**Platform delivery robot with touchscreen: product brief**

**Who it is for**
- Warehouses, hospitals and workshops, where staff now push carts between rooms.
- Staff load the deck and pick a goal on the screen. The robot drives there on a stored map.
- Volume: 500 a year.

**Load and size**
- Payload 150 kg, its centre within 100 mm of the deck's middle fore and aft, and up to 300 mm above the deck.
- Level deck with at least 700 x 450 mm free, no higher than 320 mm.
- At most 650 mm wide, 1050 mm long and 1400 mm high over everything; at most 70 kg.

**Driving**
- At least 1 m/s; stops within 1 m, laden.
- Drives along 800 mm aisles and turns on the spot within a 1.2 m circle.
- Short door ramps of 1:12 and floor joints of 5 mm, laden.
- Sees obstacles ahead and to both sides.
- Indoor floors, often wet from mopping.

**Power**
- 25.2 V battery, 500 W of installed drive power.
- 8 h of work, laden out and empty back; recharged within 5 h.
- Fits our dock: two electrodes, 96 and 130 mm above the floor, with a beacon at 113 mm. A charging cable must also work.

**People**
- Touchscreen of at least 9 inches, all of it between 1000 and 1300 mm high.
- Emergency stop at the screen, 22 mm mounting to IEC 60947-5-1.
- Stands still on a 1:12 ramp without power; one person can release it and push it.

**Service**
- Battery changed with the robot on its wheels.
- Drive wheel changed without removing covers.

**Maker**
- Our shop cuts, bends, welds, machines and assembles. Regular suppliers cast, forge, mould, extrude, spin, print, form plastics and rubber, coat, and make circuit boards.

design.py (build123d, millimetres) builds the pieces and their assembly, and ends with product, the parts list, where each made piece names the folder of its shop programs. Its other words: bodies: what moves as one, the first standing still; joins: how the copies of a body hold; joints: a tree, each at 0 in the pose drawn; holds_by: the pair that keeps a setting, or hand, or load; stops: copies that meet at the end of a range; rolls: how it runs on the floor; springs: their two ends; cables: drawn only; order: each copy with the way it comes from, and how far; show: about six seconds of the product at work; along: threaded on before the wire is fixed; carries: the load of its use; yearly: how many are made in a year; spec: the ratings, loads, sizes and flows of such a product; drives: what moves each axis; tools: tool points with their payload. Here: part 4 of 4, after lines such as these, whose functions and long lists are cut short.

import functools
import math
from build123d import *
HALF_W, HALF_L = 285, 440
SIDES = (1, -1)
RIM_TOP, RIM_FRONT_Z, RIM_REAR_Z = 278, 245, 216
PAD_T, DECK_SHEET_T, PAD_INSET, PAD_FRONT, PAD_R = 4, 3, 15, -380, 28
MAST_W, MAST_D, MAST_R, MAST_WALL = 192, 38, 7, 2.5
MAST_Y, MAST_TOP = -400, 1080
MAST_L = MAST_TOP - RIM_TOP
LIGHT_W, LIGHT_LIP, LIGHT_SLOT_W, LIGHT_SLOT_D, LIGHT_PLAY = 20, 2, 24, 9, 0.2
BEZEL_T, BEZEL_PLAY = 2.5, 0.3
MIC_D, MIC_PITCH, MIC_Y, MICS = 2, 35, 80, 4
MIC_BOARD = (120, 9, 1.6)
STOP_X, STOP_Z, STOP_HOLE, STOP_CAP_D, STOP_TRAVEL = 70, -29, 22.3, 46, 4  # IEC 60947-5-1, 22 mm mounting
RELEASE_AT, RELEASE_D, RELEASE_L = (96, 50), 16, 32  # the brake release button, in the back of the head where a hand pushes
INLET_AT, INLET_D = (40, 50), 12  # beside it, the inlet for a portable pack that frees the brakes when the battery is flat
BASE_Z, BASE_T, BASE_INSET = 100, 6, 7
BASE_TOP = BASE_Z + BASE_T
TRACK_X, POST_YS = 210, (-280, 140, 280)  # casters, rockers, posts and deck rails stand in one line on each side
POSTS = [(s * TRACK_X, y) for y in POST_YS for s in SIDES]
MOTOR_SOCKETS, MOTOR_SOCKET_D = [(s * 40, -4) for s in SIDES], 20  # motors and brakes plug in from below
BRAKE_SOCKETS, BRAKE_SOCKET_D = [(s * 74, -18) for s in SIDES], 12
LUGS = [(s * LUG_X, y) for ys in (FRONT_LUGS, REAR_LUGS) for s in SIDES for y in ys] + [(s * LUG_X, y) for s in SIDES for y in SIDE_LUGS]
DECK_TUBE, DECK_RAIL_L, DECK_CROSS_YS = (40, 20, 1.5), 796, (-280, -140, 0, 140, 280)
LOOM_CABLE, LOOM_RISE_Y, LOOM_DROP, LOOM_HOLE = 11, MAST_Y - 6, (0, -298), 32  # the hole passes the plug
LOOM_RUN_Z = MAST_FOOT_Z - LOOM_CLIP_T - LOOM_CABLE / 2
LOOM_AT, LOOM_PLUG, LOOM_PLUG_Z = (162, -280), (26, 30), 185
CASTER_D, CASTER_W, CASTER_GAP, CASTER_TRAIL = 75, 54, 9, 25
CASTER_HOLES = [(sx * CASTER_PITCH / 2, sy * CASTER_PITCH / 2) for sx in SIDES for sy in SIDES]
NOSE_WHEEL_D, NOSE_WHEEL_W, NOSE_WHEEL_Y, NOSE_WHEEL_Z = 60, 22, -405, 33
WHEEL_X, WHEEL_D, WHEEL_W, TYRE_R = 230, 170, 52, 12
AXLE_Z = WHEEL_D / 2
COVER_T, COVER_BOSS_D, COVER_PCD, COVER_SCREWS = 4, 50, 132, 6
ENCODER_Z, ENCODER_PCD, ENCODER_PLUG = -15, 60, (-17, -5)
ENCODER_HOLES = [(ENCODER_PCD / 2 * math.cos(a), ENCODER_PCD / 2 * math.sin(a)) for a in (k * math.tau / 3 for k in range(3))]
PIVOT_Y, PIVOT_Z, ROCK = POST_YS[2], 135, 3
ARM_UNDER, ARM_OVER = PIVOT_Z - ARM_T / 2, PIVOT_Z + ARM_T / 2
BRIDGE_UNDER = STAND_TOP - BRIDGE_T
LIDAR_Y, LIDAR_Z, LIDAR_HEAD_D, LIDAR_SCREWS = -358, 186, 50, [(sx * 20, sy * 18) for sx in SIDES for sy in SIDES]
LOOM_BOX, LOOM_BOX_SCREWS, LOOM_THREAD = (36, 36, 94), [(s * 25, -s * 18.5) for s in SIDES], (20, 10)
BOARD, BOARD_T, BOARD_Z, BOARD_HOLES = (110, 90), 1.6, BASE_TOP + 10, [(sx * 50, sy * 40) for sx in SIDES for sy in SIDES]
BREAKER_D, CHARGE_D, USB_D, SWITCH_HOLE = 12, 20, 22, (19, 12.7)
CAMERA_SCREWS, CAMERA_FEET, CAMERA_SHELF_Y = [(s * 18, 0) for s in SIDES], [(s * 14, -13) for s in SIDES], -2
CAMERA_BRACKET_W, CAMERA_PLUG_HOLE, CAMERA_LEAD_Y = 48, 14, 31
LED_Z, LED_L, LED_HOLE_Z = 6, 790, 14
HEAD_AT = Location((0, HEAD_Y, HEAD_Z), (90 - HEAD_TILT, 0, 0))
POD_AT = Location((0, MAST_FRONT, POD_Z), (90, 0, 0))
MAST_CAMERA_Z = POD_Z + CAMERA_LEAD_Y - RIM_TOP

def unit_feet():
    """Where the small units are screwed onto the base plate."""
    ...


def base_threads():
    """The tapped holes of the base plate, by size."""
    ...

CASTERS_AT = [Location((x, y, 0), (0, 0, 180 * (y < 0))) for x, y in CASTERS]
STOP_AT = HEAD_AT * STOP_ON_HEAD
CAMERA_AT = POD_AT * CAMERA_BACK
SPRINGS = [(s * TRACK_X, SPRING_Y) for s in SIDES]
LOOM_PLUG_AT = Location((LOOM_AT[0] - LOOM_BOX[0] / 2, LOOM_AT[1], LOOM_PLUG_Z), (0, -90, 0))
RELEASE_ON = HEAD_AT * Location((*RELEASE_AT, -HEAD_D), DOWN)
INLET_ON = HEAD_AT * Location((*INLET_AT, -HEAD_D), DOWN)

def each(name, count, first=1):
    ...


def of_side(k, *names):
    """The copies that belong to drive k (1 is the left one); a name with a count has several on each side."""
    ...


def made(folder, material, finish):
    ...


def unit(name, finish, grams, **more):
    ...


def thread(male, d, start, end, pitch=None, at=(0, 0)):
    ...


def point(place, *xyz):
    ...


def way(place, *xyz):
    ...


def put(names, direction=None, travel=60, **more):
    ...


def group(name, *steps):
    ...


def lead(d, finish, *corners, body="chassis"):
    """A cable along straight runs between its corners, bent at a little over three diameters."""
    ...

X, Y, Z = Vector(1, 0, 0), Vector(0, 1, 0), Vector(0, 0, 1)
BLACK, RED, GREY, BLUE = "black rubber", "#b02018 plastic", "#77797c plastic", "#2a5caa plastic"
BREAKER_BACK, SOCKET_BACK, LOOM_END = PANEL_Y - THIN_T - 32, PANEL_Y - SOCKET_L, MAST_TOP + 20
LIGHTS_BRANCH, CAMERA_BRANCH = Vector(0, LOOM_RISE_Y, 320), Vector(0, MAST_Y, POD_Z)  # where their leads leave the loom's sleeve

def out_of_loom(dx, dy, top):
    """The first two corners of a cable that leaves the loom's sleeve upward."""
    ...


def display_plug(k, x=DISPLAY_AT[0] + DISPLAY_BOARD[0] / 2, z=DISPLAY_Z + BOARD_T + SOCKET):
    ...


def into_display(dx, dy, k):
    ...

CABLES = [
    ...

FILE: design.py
    lead(LOOM_CABLE, BLACK, point(LOOM_PLUG_AT, 0, 0, LOOM_PLUG[1]), (85, LOOM_AT[1], LOOM_PLUG_Z), (55, LOOM_DROP[1], LOOM_PLUG_Z), (*LOOM_DROP, LOOM_PLUG_Z), (*LOOM_DROP, LOOM_RUN_Z),
         (0, LOOM_RISE_Y, LOOM_RUN_Z), LIGHTS_BRANCH),
    lead(LOOM_CABLE, BLACK, LIGHTS_BRANCH, LIGHTS_BRANCH + Z * 40, (0, MAST_Y, 460), CAMERA_BRANCH),
    lead(LOOM_CABLE, BLACK, CAMERA_BRANCH, (0, MAST_Y, LOOM_END)),
    lead(4, RED, *into_display(-2.5, 2.5, 0)),
    lead(4, BLUE, *into_display(-2.5, -2.5, 1)),
    lead(4, BLUE, CAMERA_BRANCH, (0, MAST_Y, RIM_TOP + MAST_CAMERA_Z), point(POD_AT, 0, CAMERA_LEAD_Y, 11), point(CAMERA_AT, 0, 0, 0)),
    lead(4, "#d8b400 plastic", *out_of_loom(2.5, 2.5, 1170), point(STOP_AT, 0, 0, -56), point(STOP_AT, 0, 0, -36)),
    lead(3, RED, *out_of_loom(2.5, -2.5, 1160), *[point(RELEASE_ON, 0, y, 6 - RELEASE_L) for y in (28, RELEASE_D / 2 - 1)]),
    lead(3, "#d8b400 plastic", point(STOP_AT, 9.5, 0, -24), *[point(RELEASE_ON, 0, y, 5 - RELEASE_L) for y in (-19, 1 - RELEASE_D / 2)]),
    lead(3, RED, point(INLET_ON, INLET_D / 2 - 1.5, 0, -16), point(RELEASE_ON, 1 - RELEASE_D / 2, 0, -16)),
    *[lead(2.5, GREY, LIGHTS_BRANCH, (s * 30, MAST_Y, RIM_TOP + LED_HOLE_Z), (s * (MAST_W / 2 - LIGHT_SLOT_D), MAST_Y, RIM_TOP + LED_HOLE_Z)) for s in SIDES],
    lead(1, "#c89030 plastic", display_plug(2), display_plug(2, 0), display_plug(2, 0, -BEZEL_T - 6)),
    lead(2, GREY, display_plug(3), display_plug(3, -15), display_plug(3, -15, -16), *[point(HEAD_AT, -15, MIC_Y, z) for z in (-16, -BEZEL_T - MIC_BOARD[2])]),
]

ABOVE, BELOW, FRONT, REAR, LEFT, RIGHT = (0, 0, 1), (0, 0, -1), (0, -1, 0), (0, 1, 0), (1, 0, 0), (-1, 0, 0)
SCREEN_OUT, SCREEN_IN, CAMERA_IN = way(HEAD_AT, 0, 0, 1), way(HEAD_AT, 0, 0, -1), way(CAMERA_AT, 0, 0, -1)
DRIVES = list(zip((1, 2), ("left", "right"), SIDES))
CASTER_NAMES = ("front left", "front right", "rear left", "rear right")


def caster_nuts(k):
    """The four nuts of caster k, which slide in under its plate from the sides."""
    return [put(nut, path=[[0, 0, -14], [math.copysign(30, x), 0, 0], [0, 0, -100]]) for nut, (x, _) in zip(of_side(k, ("Caster nut", 4)), CASTER_HOLES)]


def wheel_steps(k, side, s):
    """Builds one hub motor with its brake, and offers it up from below: two screws and two plugs hold it, with every cover in place."""
    out, inward, own = (s, 0, 0), (-s, 0, 0), functools.partial(of_side, k)
    return [
        group(f"{side} axle", put(own("Axle")), put(own("Axle liner"), inward, 80), put(own("Lead bush"), (0, 0, s), 20), put(own("Stator"), out), put(own("Encoder board"), inward, 90),
              put(own(("Encoder screw", 3)), inward, 20)),
        group(f"{side} cover", put(own("Hub cover")), put(own("Axle seal"), out, 30), put(own("Cover bearing inner", "Cover bearing outer"), out, 20), put(own("Encoder ring"), out, 20),
              put(own("Cover O-ring"), out, 20)),
        group(f"{side} hub motor", put(own("Drum")), put(own("Tyre"), in_place="poured"), put(own("Magnet ring"), inward), put(own("Drum bearing inner", "Drum bearing outer"), inward),
              put(f"@{side} axle", inward), put(f"@{side} cover", inward, 90), put(own(("Hub cover screw", COVER_SCREWS)), inward, 20)),
        group(f"{side} brake", put(own("Axle cap")), put(own("Brake plate"), out, 20), put(own(("Brake plate screw", 2)), out, 30), put(own("Brake body", "Brake disc"), out, 20), put(own(("Brake screw", 3)), out, 30)),
        group(f"{side} wheel unit", put(f"@{side} hub motor"), put(f"@{side} brake", inward, 70), put(own("Axle saddle"), ABOVE, 70)),
        put(f"@{side} wheel unit", BELOW, 180), put(own(("Axle cap screw", 2)), BELOW, 90), put(own("Motor plug", "Brake plug"), BELOW, 110)]


def rocker_steps(k, side):
    """Pins one rocker in its clevis, stands that on the base, and adds its caster, spring, stops and housing."""
    own = functools.partial(of_side, k)
    return [
        group(f"{side} clevis", put(own("Clevis")), put(f"Rear post-{k + 2}", ABOVE, 20), put(own("Clevis post screw"), BELOW, 100)),
        group(f"{side} rocker", put(own("Arm")), put(f"Pivot bush-{2 * k - 1}", LEFT, 20), put(f"Pivot bush-{2 * k}", RIGHT, 20), put(own("Spring screw"), ABOVE, 30), put(f"@{side} clevis", ABOVE),
              put(own("Pivot pin"), LEFT, 90), put(own("Pivot clip"), ABOVE, 30)),
        put(f"@{side} rocker", ABOVE, 140), put(own(("Clevis screw", 4)), BELOW, 30),
        group(f"{side} droop stop", put(own("Droop bolt")), put(own("Droop lock nut"), ABOVE, 40)), put(f"@{side} droop stop", BELOW, 40),
        put(own("Caster block"), BELOW, 40), put(of_side(k + 2, "Caster plate", "Caster fork", "Caster wheels"), BELOW, 40), put(own(("Rear caster screw", 4)), ABOVE, 70), *caster_nuts(k + 2),
        group(f"{side} bridge", put(own("Buffer bridge")), put(f"Rear post-{k}", ABOVE, 20), put(own("Bridge post screw", "Bump buffer"), BELOW, 90), put(own("Buffer screw"), ABOVE, 20)),
        put(own("Rocker spring"), ABOVE, 40), put(f"@{side} bridge", ABOVE, 90), put(own(("Bridge screw", 4)), ABOVE, 90),
        group(f"{side} housing", put(f"{side.capitalize()} wheel housing-1"), put(own(("Housing clinch nut", 2)), BELOW, 90), put(own(("Shoulder spacer", 2)), ABOVE, 20)),
        put(f"@{side} housing", ABOVE, 90), put(own(("Housing screw", 2)), ABOVE, 90)]


def cover_steps(name, shell, first_lug, count, direction, travel, *more):
    """Glues the lugs into one piece of the skirt and screws it on from below."""
    lugs = range(first_lug, first_lug + count)
    return [*[group(f"lug {k}", put(f"Skirt lug-{k}"), put(f"Lug insert-{k}", BELOW, 20)) for k in lugs],
            group(name, put(shell), *[put(f"@lug {k}", ABOVE, 90) for k in lugs], *more),
            put(f"@{name}", direction, travel), put(each("Skirt screw", count, first_lug), BELOW, 40)]


WHITE, FRAME, ALUMINIUM, MATT_BLACK = "#eeeeec plastic", "dark grey paint", "aluminium", "#1a1a1a plastic"
WHITE_PAINT, S235, S355, AL_SHEET, AL_BAR, AL_PROFILE = "#eeeeec paint", "mild steel S235", "structural steel S355", "aluminium 5052-H32", "aluminium 6061-T6", "aluminium 6063-T6"
CASTER, NOSE_WHEEL = "twin-wheel swivel caster 75 mm, 80 kg, plate 60 x 60", "polyurethane wheel 60 x 22 on ball bearings, with axle sleeve, 120 kg"
MOTOR, ENCODER = "frameless outer-rotor servo motor 24 V 250 W, 7 N m", "magnetic ring encoder 5 V, 4096 counts"
STOP_BUTTON = "emergency stop button 22 mm, twist release, 2 NC, 24 V 3 A"
BRAKE = "flat spring-applied brake 24 V 10 W, 12 N m, 94 x 19, for a square hub"
LOOM_CONNECTOR = "circular hybrid connector, 24 poles, 5 A, keyed, with coupling nut and surface housing"
MOTOR_CONNECTOR = "push-pull hybrid connector 20 mm, 3 x 30 A and 8 signal poles, keyed, IP67, panel socket and angled plug"
BRAKE_CONNECTOR = "push-pull connector 12 mm, 2 poles, 5 A, keyed, IP67, panel socket and angled plug"
SCREWS = {"ISO7380 M3x6": ("Encoder screw", "Lidar screw", "Board screw", "Display screw", "Camera screw", "Camera foot screw"),
          "ISO7380 M4x8": ("Unit screw", "Battery screw", "Rim screw", "Base screw", "Tray screw", "Housing screw", "Loom clip screw"),
          "ISO7380 M4x10": ("Shoulder screw", "Block foot screw", "Door foot screw", "Door screw"), "ISO7380 M4x12": ("Hub cover screw", "Block screw", "Panel screw"),
          "ISO7380 M4x16": ("Skirt screw",), "ISO7380 M5x10": ("Bridge screw",), "ISO7380 M5x16": ("Head screw", "Nose bracket screw"), "ISO10642 M4x16": ("Brake plate screw",),
          "ISO7380 M6x10": ("Buffer screw",), "ISO7380 M6x20": ("Caster screw",), "ISO7380 M8x20": ("Post foot screw",),
          "ISO7380 M8x35": ("Clevis post screw",), "ISO7380 M8x45": ("Nose wheel bolt",), "ISO4762 M3x8": ("Bezel screw",), "ISO4762 M4x10": ("Pod screw",),
          "ISO4762 M4x20": ("Contact screw", "Brake screw"), "ISO4762 M5x20": ("Clevis screw",), "ISO4762 M6x60": ("Rear caster screw",),
          "ISO4762 M8x16": ("Bridge post screw", "Spring screw"), "ISO4762 M8x20": ("Post head screw",), "ISO4762 M8x25": ("Neck bolt",), "ISO4762 M8x30": ("Mast bolt",), "ISO4762 M8x80": ("Axle cap screw",),
          "ISO4017 M6x30": ("Droop bolt",), "ISO7040 M6": ("Caster nut",), "ISO7040 M8": ("Nose wheel nut",), "ISO4035 M6": ("Droop lock nut",), "ISO7089 M4": ("Contact washer",), "ISO7089 M8": ("Post washer",),
          "CLINCH M4": ("Tray clinch nut", "Deck clinch nut", "Housing clinch nut", "Door clinch nut", "Panel clinch nut"), "CLINCH M5": ("Nose clinch nut",),
          "STANDOFF M3x10": ("Display standoff",), "DIN6799 9": ("Pivot clip",),
          "INSERT M3x5": ("Bezel insert",), "INSERT M4x8": ("Lug insert", "Pod insert"), "ORING 121x1.5": ("Cover O-ring",),
          "BEARING 6002": ("Drum bearing inner", "Drum bearing outer"), "BEARING 6004": ("Cover bearing inner", "Cover bearing outer"), "SWITCH rocker": ("Power switch",)}

product = {
    "name": "Platform delivery robot with touchscreen mast",
    "yearly": 500,
    "pieces": {
        "Base plate": {**made("base_plate", AL_SHEET, ALUMINIUM), "threads": [thread(False, 6, 0, BASE_T, at=p) for p in base_threads()[6]]},
        "Base rail": made("base_rail", AL_PROFILE, ALUMINIUM), "Base cross tube": made("base_cross_tube", AL_PROFILE, ALUMINIUM),
        "Deck rail": made("deck_rail", S235, FRAME), "Deck cross tube": made("deck_cross_tube", S235, FRAME), "Deck plate": made("deck_plate", S235, FRAME),
        "Post pad": made("post_pad", S235, FRAME), "Mast foot": made("mast_foot", S355, FRAME), "Post": made("post", AL_BAR, ALUMINIUM), "Rear post": made("rear_post", AL_BAR, ALUMINIUM),
        "Nose bracket": made("nose_bracket", S235, "black paint"), "Buffer bridge": made("buffer_bridge", AL_SHEET, ALUMINIUM), "Block bracket": made("block_bracket", S235, "zinc steel"),
        "Arm": made("arm", AL_BAR, ALUMINIUM), "Axle saddle": made("axle_saddle", AL_BAR, ALUMINIUM), "Axle cap": made("axle_cap", AL_BAR, ALUMINIUM), "Clevis": made("clevis", AL_BAR, ALUMINIUM),
        "Pivot pin": made("pivot_pin", "steel C45", "blackened steel"), "Caster block": made("caster_block", AL_BAR, ALUMINIUM), "Brake plate": made("brake_plate", S235, "zinc steel"),
        "Rocker spring": made("rocker_spring", "spring steel", "blackened steel"), "Left wheel housing": made("left_wheel_housing", AL_SHEET, ALUMINIUM), "Right wheel housing": made("right_wheel_housing", AL_SHEET, ALUMINIUM),
        "Axle": made("axle", "steel C45", "blackened steel"), "Drum": made("drum", AL_BAR, "#202020 paint"), "Hub cover": made("hub_cover", AL_BAR, "#202020 paint"),
        "Tyre": made("tyre", "rubber NR", "black rubber"),
        "Battery strap": made("battery_strap", AL_SHEET, ALUMINIUM), "Battery door": made("battery_door", AL_SHEET, WHITE_PAINT), "Door pad": made("door_pad", "foam", "black rubber"),
        "Door bracket": made("door_bracket", S235, "zinc steel"), "Camera bracket": made("camera_bracket", AL_SHEET, ALUMINIUM),
        "Electronics tray": made("electronics_tray", AL_SHEET, ALUMINIUM), "Lidar bracket": made("lidar_bracket", AL_SHEET, ALUMINIUM), "Service panel": made("service_panel", S235, "black paint"),
        "Power board": made("power_board", "FR4", "green"), "Control board": made("control_board", "FR4", "green"), "Brake board": made("brake_board", "FR4", "green"),
        "Sensor block": made("sensor_block", "acetal (POM)", WHITE), "Contact bar": made("contact_bar", "brass C360", "nickel"),
        "Front skirt": made("front_skirt", "ABS", WHITE), "Rear skirt": made("rear_skirt", "ABS", WHITE), "Side panel": made("side_panel", "ABS", WHITE),
        "Seam cap": made("seam_cap", "ABS", WHITE), "Skirt lug": made("skirt_lug", "ABS", WHITE), "Shoulder": made("shoulder", "ABS", WHITE), "Deck rim": made("deck_rim", "ABS", WHITE),
        "Foot cover": made("foot_cover", AL_SHEET, WHITE_PAINT), "Deck pad": made("deck_pad", "rubber EPDM", "black rubber"), "Deck sheet": made("deck_sheet", AL_BAR, "#858585 paint"),
        "Mast": made("mast", AL_PROFILE, WHITE_PAINT), "Neck": made("neck", AL_BAR, WHITE_PAINT), "Diffuser": made("diffuser", "PC", "#4fe3de plastic"),
        "Pod": made("pod", "PC-ABS", WHITE), "Pod window": made("pod_window", "PC-ABS", "#0c0c0c plastic"),
        "Head shell": made("head_shell", "PC-ABS", WHITE), "Bezel": made("bezel", "PC-ABS", "#0c0c0c plastic"), "Head plate": made("head_plate", AL_SHEET, ALUMINIUM),

        "Caster plate": unit(CASTER, "blackened steel", 150), "Caster fork": unit(CASTER, MATT_BLACK, 130), "Caster wheels": unit(CASTER, "#2a2a2a plastic", 240),
        "Nose wheel": unit(NOSE_WHEEL, "#2a2a2a plastic", 110), "Nose wheel sleeve": unit(NOSE_WHEEL, "zinc steel", 12),
        "Stator": unit(MOTOR, "copper", 1150, threads=[thread(False, 3, ENCODER_Z + BOARD_T, ENCODER_Z + BOARD_T + 7, at=p) for p in ENCODER_HOLES]), "Magnet ring": unit(MOTOR, "steel", 340),
        "Encoder board": unit(ENCODER, "green plastic", 8), "Encoder ring": unit(ENCODER, MATT_BLACK, 10),
        "Brake body": unit(BRAKE, "blackened steel", 620), "Brake disc": unit(BRAKE, "#3a3028 plastic", 40),
        "Axle seal": unit("rotary lip seal 20 x 30 x 5, NBR", "black rubber", 4, material="rubber NBR"),
        "Pivot bush": unit("flanged wrapped bronze bush 12 x 14 x 12, PTFE lined", "bronze", 5, material="phosphor bronze"),
        "Bump buffer": unit("rubber buffer 20 x 30, M6 female", "black rubber", 16, material="rubber NR", threads=[thread(False, 6, 0, -8)]),
        "Shoulder spacer": unit("hexagon spacer M4 x 20, male-female", "zinc steel", 6, threads=[thread(True, 4, 0, -6), thread(False, 4, 20, 11)]),
        "Board spacer": unit("hexagon spacer M3 x 10, male-female", "brass", 2, threads=[thread(True, 3, 0, -6), thread(False, 3, 10, 3)]),
        "Shoulder grommet": unit("cross-slit membrane grommet for a 32 mm hole", "black rubber", 5, material="rubber EPDM"),
        "Loom grip": unit("split strain-relief bush for a 22 mm hole, gripping an 11 mm cable", "black rubber", 4, material="rubber EPDM"),
        "Loom clip": unit("rubber-lined P-clip DIN 3016, 11 x 12", "zinc steel", 6),
        "Mast grommet": unit("slit rubber grommet for a 16 mm hole", "black rubber", 1.5, material="rubber EPDM"),
        "Axle liner": unit("silicone sleeving 8.3 x 9.9", MATT_BLACK, 2, material="silicone"),
        "Lead bush": unit("silicone sleeving 7 x 8.4", MATT_BLACK, 0.2, material="silicone"),
        "Loom bush": unit("slit rubber cable bush for a 22 mm hole", "black rubber", 2, material="rubber EPDM"),
        "Deck locator": unit("self-adhesive rubber foot 16 x 12", "black rubber", 3, material="rubber EPDM"),
        "Contact sleeve": unit("brass spacer 4.3 x 7 x 12", "brass", 2, material="brass C360"),
        "Hole plug": unit("push-in hole plug 10 mm", WHITE, 0.3, material="LDPE"),
        "Battery": unit("lithium-ion battery pack 25.2 V 40 Ah, 1008 Wh (7S8P, 21700 NMC cells of 5 Ah), with 60 A protection board, thermistor and CAN gauge", "#24406e plastic", 5400),
        "Battery connector": unit("floating blind-mate battery connector 50 A with signal pins", MATT_BLACK, 70),
        "Loom socket": unit(LOOM_CONNECTOR, MATT_BLACK, 80, threads=[{"male": True, "d": LOOM_THREAD[0], "pitch": 1, "from": [-LOOM_BOX[0] / 2, 0, LOOM_PLUG_Z - BASE_TOP],
                                                                      "to": [-LOOM_BOX[0] / 2 - LOOM_THREAD[1], 0, LOOM_PLUG_Z - BASE_TOP]}]),
        "Loom plug": unit(LOOM_CONNECTOR, "nickel", 35, threads=[thread(False, LOOM_THREAD[0], 0, LOOM_THREAD[1] + 2, 1)]),
        "Motor socket": unit(MOTOR_CONNECTOR, MATT_BLACK, 14, threads=[thread(True, MOTOR_SOCKET_D, 0, -12, 1)]), "Motor plug": unit(MOTOR_CONNECTOR, MATT_BLACK, 24),
        "Motor socket nut": unit("panel nut M20 x 1", "nickel", 4, threads=[thread(False, MOTOR_SOCKET_D, 0, 3, 1)]),
        "Brake socket": unit(BRAKE_CONNECTOR, MATT_BLACK, 5, threads=[thread(True, BRAKE_SOCKET_D, 0, -12, 1)]), "Brake plug": unit(BRAKE_CONNECTOR, MATT_BLACK, 8),
        "Brake socket nut": unit("panel nut M12 x 1", "nickel", 2, threads=[thread(False, BRAKE_SOCKET_D, 0, 2.5, 1)]),
        "Servo driver": unit("two-channel hub servo driver 24 V, 15 A rated and 30 A peak a channel, CAN, two-channel STO, brake outputs that hold at half voltage, soft start, chopper", MATT_BLACK, 430),
        "Navigation computer": unit("fanless navigation computer 12 V 15 W with Wi-Fi and audio amplifier", ALUMINIUM, 620),
        "Contactor": unit("DC contactor 50 A with mirror contact, coil 24 V", MATT_BLACK, 190), "Safety relay": unit("two-channel safety relay 24 V with three safety contacts and a feedback loop", "#d8b400 plastic", 180),
        "Braking resistor": unit("aluminium-housed braking resistor 5 ohm 100 W", "brass", 110), "Speaker": unit("loudspeaker 4 ohm 10 W, 64 mm", MATT_BLACK, 110),
        "Lidar": unit("2D lidar scanner 5 V 2 W, 20 m", MATT_BLACK, 170, threads=[thread(False, 3, 0, 6, at=p) for p in LIDAR_SCREWS]),
        "Ultrasonic head": unit("ultrasonic ranger 16 mm, 5 V, with its own driver and amplifier, trigger and echo lines, in a rubber sleeve", "#0c0c0c plastic", 12), "Docking sensor": unit("infrared docking sensor 16 mm, 5 V", "#d8d8d8 plastic", 6),
        "Ring terminal": unit("crimp ring terminal M4, 2.5 mm2", "tin", 1, material="copper"), "Antenna": unit("self-adhesive Wi-Fi antenna 60 x 16", MATT_BLACK, 3),
        "Breaker": unit("push-pull circuit breaker 30 A 50 V DC", MATT_BLACK, 25, threads=[thread(True, BREAKER_D, -2, 6, 1)]),
        "Breaker nut": unit("panel nut M12 x 1", "nickel", 2, threads=[thread(False, BREAKER_D, 0, 2.5, 1)]),
        "Charging socket": unit("round charging socket 20 mm, 2 poles, 20 A, keyed", "nickel", 18, threads=[thread(True, CHARGE_D, 0, -12, 1)]),
        "Charging socket nut": unit("panel nut M20 x 1", "nickel", 4, threads=[thread(False, CHARGE_D, 0, 3, 1)]),
        "USB socket": unit("USB panel socket 22 mm", MATT_BLACK, 14, threads=[thread(True, USB_D, 0, -12, 1)]),
        "USB socket nut": unit("panel nut M22 x 1", MATT_BLACK, 2, threads=[thread(False, USB_D, 0, 3, 1)]),
        "Light strip": unit("RGB LED strip 12 V 3 W, 10 mm wide", WHITE, 18), "Depth camera": unit("depth camera module, USB, 5 V 2 W", "#161616 plastic", 35, threads=[thread(False, 3, 0, 6, at=p) for p in CAMERA_SCREWS]),
        "Microphone array": unit("linear array of four microphones, 35 mm pitch, USB, 5 V", MATT_BLACK, 5),
        "Display computer": unit("Android display computer 12 V 6 W with heat sink", "green plastic", 110),
        "Touchscreen": unit("10.1 inch capacitive touchscreen, 1280 x 800, 3 W", "#454545 plastic", 330),
        "Stop button body": unit(STOP_BUTTON, MATT_BLACK, 25, threads=[thread(True, 22, 0, -14, 1.5)]), "Stop button cap": unit(STOP_BUTTON, "#d8322c plastic", 12),
        "Stop button nut": unit("panel nut M22 x 1.5", MATT_BLACK, 3, threads=[thread(False, 22, 0, 5, 1.5)]),
        "Brake release button": unit("guarded push button 16 mm, momentary, 1 NO and 2 NC, 24 V 3 A", MATT_BLACK, 10, threads=[thread(True, RELEASE_D, 0, -14, 1)]),
        "Brake release nut": unit("panel nut M16 x 1", "nickel", 3, threads=[thread(False, RELEASE_D, 0, 3, 1)]),
        "Release inlet": unit("push-pull panel socket 12 mm, 2 poles, 5 A, keyed, IP67", MATT_BLACK, 5, threads=[thread(True, INLET_D, 0, -12, 1)]),
        "Release inlet nut": unit("panel nut M12 x 1", "nickel", 2, threads=[thread(False, INLET_D, 0, 2.5, 1)]),
        "Foot cover screw": {"bought": "ISO7380 M4x12", "finish": "zinc steel"},
        **{name: {"bought": standard} for standard, names in SCREWS.items() for name in names},
    },
    "bodies": {
        "chassis": [],
        **{f"{side} arm": [*of_side(k, "Arm", "Axle saddle", "Axle cap", ("Axle cap screw", 2), ("Pivot bush", 2), "Spring screw", "Axle", "Axle liner", "Lead bush", "Stator", "Encoder board", ("Encoder screw", 3),
                                    "Drum bearing inner", "Cover bearing inner", "Brake plate", ("Brake plate screw", 2), "Brake body", ("Brake screw", 3), "Caster block", ("Rear caster screw", 4)),
                           *of_side(k + 2, "Caster plate", ("Caster nut", 4))] for k, side, s in DRIVES},
        **{f"{side} wheel": of_side(k, "Drum", "Tyre", "Magnet ring", "Hub cover", "Encoder ring", "Cover O-ring", "Axle seal", ("Hub cover screw", COVER_SCREWS), "Drum bearing outer", "Cover bearing outer",
                                    "Brake disc") for k, side, s in DRIVES},
        **{f"{name} fork": [f"Caster fork-{k}"] for k, name in enumerate(CASTER_NAMES, 1)},
        **{f"{name} wheels": [f"Caster wheels-{k}"] for k, name in enumerate(CASTER_NAMES, 1)},
        "nose wheel": ["Nose wheel-1"], "stop cap": ["Stop button cap-1"],
    },
    # The base frame is MIG welded, and the deck frame MAG welded and then coated, both with stitched fillets. ABS is solvent glued; lid, screen, microphones, light strips
    # and antennas are bonded with tape, magnets and encoder rings with epoxy. The tyres are vulcanised onto the blasted and primed drums; silicone fills the axles round their cables.
    # Screws in metal without a lock nut get threadlocker.
    "joins": [
        *[[tube_, "Base plate-1", "weld"] for tube_ in each("Base rail", 2) + each("Base cross tube", 2)],
        *[[part, rail, "weld"] for rail in each("Deck rail", 2) for part in [*each("Deck cross tube", len(DECK_CROSS_YS)), "Mast foot-1", "Deck plate-1"]],
        *[[pad, f"Deck rail-{k % 2 + 1}", "weld"] for k, pad in enumerate(each("Post pad", len(POSTS)))],
        ["Mast foot-1", "Deck cross tube-1", "weld"], *[["Deck plate-1", tube_, "weld"] for tube_ in each("Deck cross tube", len(DECK_CROSS_YS))],
        *[[nut, host, "press"] for name, count, host in (("Panel clinch nut", 2, "Service panel-1"), ("Tray clinch nut", 8, "Electronics tray-1"), ("Deck clinch nut", 6, "Deck plate-1"),
                                                         ("Display standoff", 4, "Head plate-1"), ("Bezel insert", 4, "Bezel-1"), ("Pod insert", 2, "Pod-1"),
                                                         ("Ultrasonic head", 2, "Sensor block-1"), ("Docking sensor", 1, "Sensor block-1"))
          for nut in each(name, count)],
        *[[f"{a}-{k}", f"{b}-{k}", how] for k in (1, 2) for a, b, how in (
            ("Stator", "Axle", "press"), ("Drum bearing outer", "Drum", "press"), ("Cover bearing outer", "Hub cover", "press"), ("Axle seal", "Hub cover", "press"),
            ("Magnet ring", "Drum", "glue"), ("Tyre", "Drum", "overmould"), ("Encoder ring", "Hub cover", "glue"), ("Axle liner", "Axle", "glue"), ("Lead bush", "Axle", "glue"),
            ("Antenna", "Side panel", "glue"), ("Door clinch nut", "Door bracket", "press"))],
        *[[nut, f"Nose bracket-{k}", "press"] for k in (1, 2) for nut in of_side(k, ("Nose clinch nut", 2))],
        *[[nut, f"{side.capitalize()} wheel housing-1", "press"] for k, side, s in DRIVES for nut in of_side(k, ("Housing clinch nut", 2))],
        *[[f"Pivot bush-{k}", f"Arm-{(k + 1) // 2}", "press"] for k in range(1, 5)],
        *[[f"Seam cap-{k}", f"Side panel-{(k + 1) // 2}", "glue"] for k in range(1, 5)],
        *[[f"Lug insert-{k}", f"Skirt lug-{k}", "press"] for k in range(1, len(LUGS) + 1)],
        *[[f"Skirt lug-{k}", shell, "glue"] for k, shell in enumerate(["Front skirt-1"] * 4 + ["Rear skirt-1"] * 4 + ["Side panel-1"] * 2 + ["Side panel-2"] * 2, 1)],
        *[[strip, "Mast-1", "glue"] for strip in each("Light strip", 2)],
        ["Door pad-1", "Battery door-1", "glue"], ["Deck sheet-1", "Deck pad-1", "glue"], *[[foot, "Deck sheet-1", "glue"] for foot in each("Deck locator", 4)],
        ["Deck pad-1", "Deck rim-1", "rests"],  # the lid lifts off the deck's screws; its locators stand in their access holes
        ["Power switch-1", "Service panel-1", "snap"], *[[plug, "Mast-1", "snap"] for plug in each("Hole plug", 2)],
        ["Pod window-1", "Pod-1", "glue"], ["Touchscreen-1", "Bezel-1", "glue"], ["Microphone array-1", "Bezel-1", "glue"],
    ],

    "joints": [
        *[{"name": f"{side} suspension", "type": "hinge", "on": "chassis", "moves": f"{side} arm", "at": [s * TRACK_X, PIVOT_Y, PIVOT_Z], "axis": [1, 0, 0], "range": [-ROCK, ROCK], "holds_by": "load"}
          for k, side, s in DRIVES],
        *[{"name": f"{side} drive", "type": "hinge", "on": f"{side} arm", "moves": f"{side} wheel", "at": [s * WHEEL_X, 0, AXLE_Z], "axis": [1, 0, 0]} for k, side, s in DRIVES],
        *[{"name": f"{name} swivel", "type": "hinge", "on": carrier, "moves": f"{name} fork", "at": point(at, 0, 0, 90), "axis": [0, 0, 1]}
          for name, carrier, at in zip(CASTER_NAMES, ("chassis", "chassis", "left arm", "right arm"), CASTERS_AT)],
        *[{"name": f"{name} roll", "type": "hinge", "on": f"{name} fork", "moves": f"{name} wheels", "at": point(at, 0, CASTER_TRAIL, CASTER_D / 2), "axis": [1, 0, 0]}
          for name, at in zip(CASTER_NAMES, CASTERS_AT)],
        {"name": "nose roll", "type": "hinge", "on": "chassis", "moves": "nose wheel", "at": [0, NOSE_WHEEL_Y, NOSE_WHEEL_Z], "axis": [1, 0, 0]},
        {"name": "stop", "type": "slide", "on": "chassis", "moves": "stop cap", "at": point(STOP_AT, 0, 0, 0), "axis": way(STOP_AT, 0, 0, -1), "range": [0, STOP_TRAVEL],
         "holds_by": ["Stop button cap-1", "Stop button body-1"]},
    ],
    "stops": [stop for k, side, s in DRIVES for stop in ({"joint": f"{side} suspension", "at": ROCK, "between": of_side(k, "Arm", "Droop bolt")},
                                                         {"joint": f"{side} suspension", "at": -ROCK, "between": of_side(k, "Arm", "Bump buffer")})],
    "springs": [{"copy": f"Rocker spring-{k}", "from": ["chassis", [x, y, BRIDGE_UNDER]], "to": [f"{side} arm", [x, y, ARM_OVER]]} for (k, side, s), (x, y) in zip(DRIVES, SPRINGS)],
    "drives": [{"joint": f"{side} drive", "by": of_side(k, "Stator", "Magnet ring"), "rated": 7, "peak": 21, "speed": 810, "brake": True} for k, side, s in DRIVES],
    # The nose wheel stands 3 above a level floor and turns only on thresholds and at the foot of a ramp, where it bears 80 kg.
    "rolls": {"along": [0, -1, 0], "wheels": [*[[f"{side} drive", f"Tyre-{k}"] for k, side, s in DRIVES], *[[f"{name} roll", f"Caster wheels-{k}"] for k, name in enumerate(CASTER_NAMES, 1)]]},
    "tools": [{"on": "Deck sheet-1", "at": [0, 20, RIM_TOP + PAD_T + DECK_SHEET_T], "payload_kg": 150}],
    "carries": [{"on": ["Deck sheet-1"], "newtons": 1470}],
    # Run time: electronics 53 W, brakes 5 W as they hold at half voltage, motors at full speed 70 W laden and 20 W empty. Without a halt, laden one way, that is 103 W: 9 h on 958 Wh.
    # The size is the chassis and the top of the head; the head overhangs the nose and the stop button stands above it
    "spec": {"size": [2 * HALF_W, 2 * HALF_L, 1240], "grams": 55000, "volts": 25.2, "watts": 500, "run_hours": 8},
    "cables": CABLES,
    "order": [
        put("Base plate-1"), put("Base cross tube-1", ABOVE, 40), put("Base cross tube-2", BELOW, 40), put(each("Base rail", 2), ABOVE, 40),
        *[put(of_side(k, "Caster plate", "Caster fork", "Caster wheels"), BELOW, 40) for k in (1, 2)], put(each("Caster screw", 8), ABOVE, 50), *caster_nuts(1), *caster_nuts(2),
        *[group(f"nose leg {k}", put(f"Nose bracket-{k}"), put(of_side(k, ("Nose clinch nut", 2)), BELOW, 80)) for k in (1, 2)],
        group("nose wheel", put("@nose leg 1"), put(["Nose wheel-1", "Nose wheel sleeve-1"], LEFT), put("@nose leg 2", LEFT), put("Nose wheel bolt-1", LEFT), put("Nose wheel nut-1", RIGHT, 20)),
        put("@nose wheel", BELOW, 40), put(each("Nose bracket screw", 4), ABOVE, 40),
        *[step for k, side, s in DRIVES for step in rocker_steps(k, side)],
        put(each("Motor socket", 2) + each("Brake socket", 2), BELOW, 40), put(each("Motor socket nut", 2) + each("Brake socket nut", 2), ABOVE, 40),
        group("nose", put("Sensor block-1"), put([*each("Ultrasonic head", 2), "Docking sensor-1"], REAR, 30), put(each("Contact sleeve", 4), REAR, 30), put(each("Contact bar", 2), FRONT, 20),
              put(each("Ring terminal", 2) + each("Contact washer", 2), REAR, 20), put(each("Contact screw", 4), REAR, 30), put(each("Block bracket", 2), REAR, 20), put(each("Block screw", 4), REAR, 40)),
        put("@nose", FRONT), put(each("Block foot screw", 2), ABOVE, 120),
        group("lidar", put("Lidar bracket-1"), put("Lidar-1", ABOVE, 20), put(each("Lidar screw", 4), BELOW, 100)), put("@lidar", ABOVE, 120),
        group("panel", put("Service panel-1"), put(each("Panel clinch nut", 2), ABOVE, 20), put("Breaker-1", FRONT, 40), put(["Breaker nut-1", "Power switch-1", "Charging socket-1", "USB socket-1"], REAR, 30),
              put(["Charging socket nut-1", "USB socket nut-1"], FRONT, 40)), put("@panel", ABOVE, 120), put(each("Panel screw", 2), BELOW, 30),
        put(["Contactor-1", "Braking resistor-1", "Safety relay-1", "Battery connector-1", "Loom socket-1", *each("Speaker", 2)], ABOVE, 150), put(each("Base screw", len(unit_feet())), ABOVE, 150),
        group("tray", put("Electronics tray-1"), put(each("Tray clinch nut", 8), BELOW, 30), put(["Servo driver-1", "Navigation computer-1"], ABOVE, 20), put(each("Unit screw", 8), ABOVE)),
        put("@tray", ABOVE, 110), put(each("Tray screw", 4), ABOVE, 110),
        *[group(f"door bracket {k}", put(f"Door bracket-{k}"), put(f"Door clinch nut-{k}", FRONT, 20)) for k in (1, 2)],
        put("Battery strap-1", ABOVE, 90), *[put(f"@door bracket {k}", ABOVE, 90) for k in (1, 2)], put(each("Battery screw", 4) + each("Door foot screw", 2), ABOVE, 90),
        put(each("Board spacer", 12), ABOVE, 150), put(["Power board-1", "Control board-1", "Brake board-1"], ABOVE, 150), put(each("Board screw", 12), ABOVE, 150),
        put(each("Post", 2), ABOVE, 150), put(each("Post foot screw", 2), BELOW, 110), put("Shoulder-1", ABOVE, 80), put(each("Shoulder screw", 4), ABOVE, 50), put("Shoulder grommet-1", ABOVE, 40),
        group("deck frame", put(each("Deck rail", 2)), put(each("Deck cross tube", len(DECK_CROSS_YS)), ABOVE, 30), put(each("Post pad", len(POSTS)), BELOW, 30), put("Mast foot-1", ABOVE, 30),
              put("Deck plate-1", ABOVE, 30), put(each("Deck clinch nut", 6), BELOW, 30)),
        group("pod", put("Pod-1"), put(each("Pod insert", 2), REAR, 20), put("Pod window-1", FRONT, 40)),
        group("camera", put("Depth camera-1"), put("Camera bracket-1", CAMERA_IN, 20), put(each("Camera screw", 2), CAMERA_IN, 10)),
        group("mast", put("Mast-1"), put("Light strip-1", LEFT, 20), put("Light strip-2", RIGHT, 20), put(each("Diffuser", 2), ABOVE, MAST_L + 10), put("Neck-1", ABOVE, 20), put(each("Neck bolt", 4), ABOVE, 110),
              put("Loom grip-1", ABOVE, 90), put("Mast grommet-1", FRONT, 20), put("@camera", FRONT, 20), put(each("Camera foot screw", 2), FRONT), put("@pod", FRONT), put(each("Pod screw", 2), REAR), put(each("Hole plug", 2), REAR, 20)),
        group("deck", put("@deck frame"), put("Deck rim-1", ABOVE, 80), put(each("Rim screw", 6), ABOVE, 20), put("Foot cover-1", ABOVE, 20), put(each("Foot cover screw", 2), ABOVE, 20),
              put("Loom bush-1", ABOVE, 30), put("@mast", ABOVE, 20), put(each("Mast bolt", 4), BELOW, 80), put(each("Loom clip", 2), BELOW, 60), put(each("Loom clip screw", 2), BELOW, 60)),
        put("@deck", ABOVE, 80), put(each("Post washer", len(POSTS)), ABOVE, 40), put(each("Post head screw", len(POSTS)), ABOVE, 50),
        put("Loom plug-1", path=[[-30, 0, 0], [0, 0, -25], [0, -190, 0]]),
        group("head plate", put("Head plate-1"), put(each("Display standoff", 4), SCREEN_IN, 20)),
        put("Head shell-1", SCREEN_OUT), put("@head plate", SCREEN_OUT, 70), put(each("Head screw", 4), SCREEN_OUT, 80),
        put(["Stop button body-1", "Stop button cap-1"], way(STOP_AT, 0, 0, 1)), put("Stop button nut-1", path=[way(STOP_AT, 0, 0, -40), way(HEAD_AT, 0, 0, 60)]),
        put("Brake release button-1", SCREEN_IN, 40), put("Brake release nut-1", SCREEN_OUT),
        put("Release inlet-1", SCREEN_IN, 40), put("Release inlet nut-1", SCREEN_OUT),
        put("Display computer-1", SCREEN_OUT), put(each("Display screw", 4), SCREEN_OUT),
        group("screen", put("Bezel-1"), put(each("Bezel insert", 4), SCREEN_IN, 20), put(["Touchscreen-1", "Microphone array-1"], SCREEN_IN, 20)), put("@screen", SCREEN_OUT, 30), put(each("Bezel screw", 4), SCREEN_IN),
        *[step for k, side, s in DRIVES for step in cover_steps(f"{side} panel", f"Side panel-{k}", 7 + 2 * k, 2, (s, 0, 0), 40, put(of_side(k, ("Seam cap", 2), "Antenna"), (-s, 0, 0), 30))],
        *cover_steps("front skirt", "Front skirt-1", 1, 4, FRONT, 360), *cover_steps("rear skirt", "Rear skirt-1", 5, 4, REAR, 270),
        *[step for drive in DRIVES for step in wheel_steps(*drive)],
        put("Battery-1", REAR, 330),
        group("door", put("Battery door-1"), put("Door pad-1", FRONT, 20)), put("@door", REAR, 40), put(each("Door screw", 2), REAR, 40),
        group("deck lid", put("Deck sheet-1"), put("Deck pad-1", BELOW, 20), put(each("Deck locator", 4), BELOW, 20)), put("@deck lid", ABOVE, 20),
    ],
    "show": [
        {"light": True, "seconds": 0.5},
        {"move": {"front left swivel": 180, "front right swivel": 180}, "seconds": 0.7},
        {"move": {"roll": 700}, "seconds": 2},
        {"move": {"front left swivel": 360, "front right swivel": 360, "rear left swivel": 180, "rear right swivel": 180}, "seconds": 0.7},
        {"move": {"roll": 0}, "seconds": 2},
        {"move": {"stop": STOP_TRAVEL}, "seconds": 0.4},
    ],
}
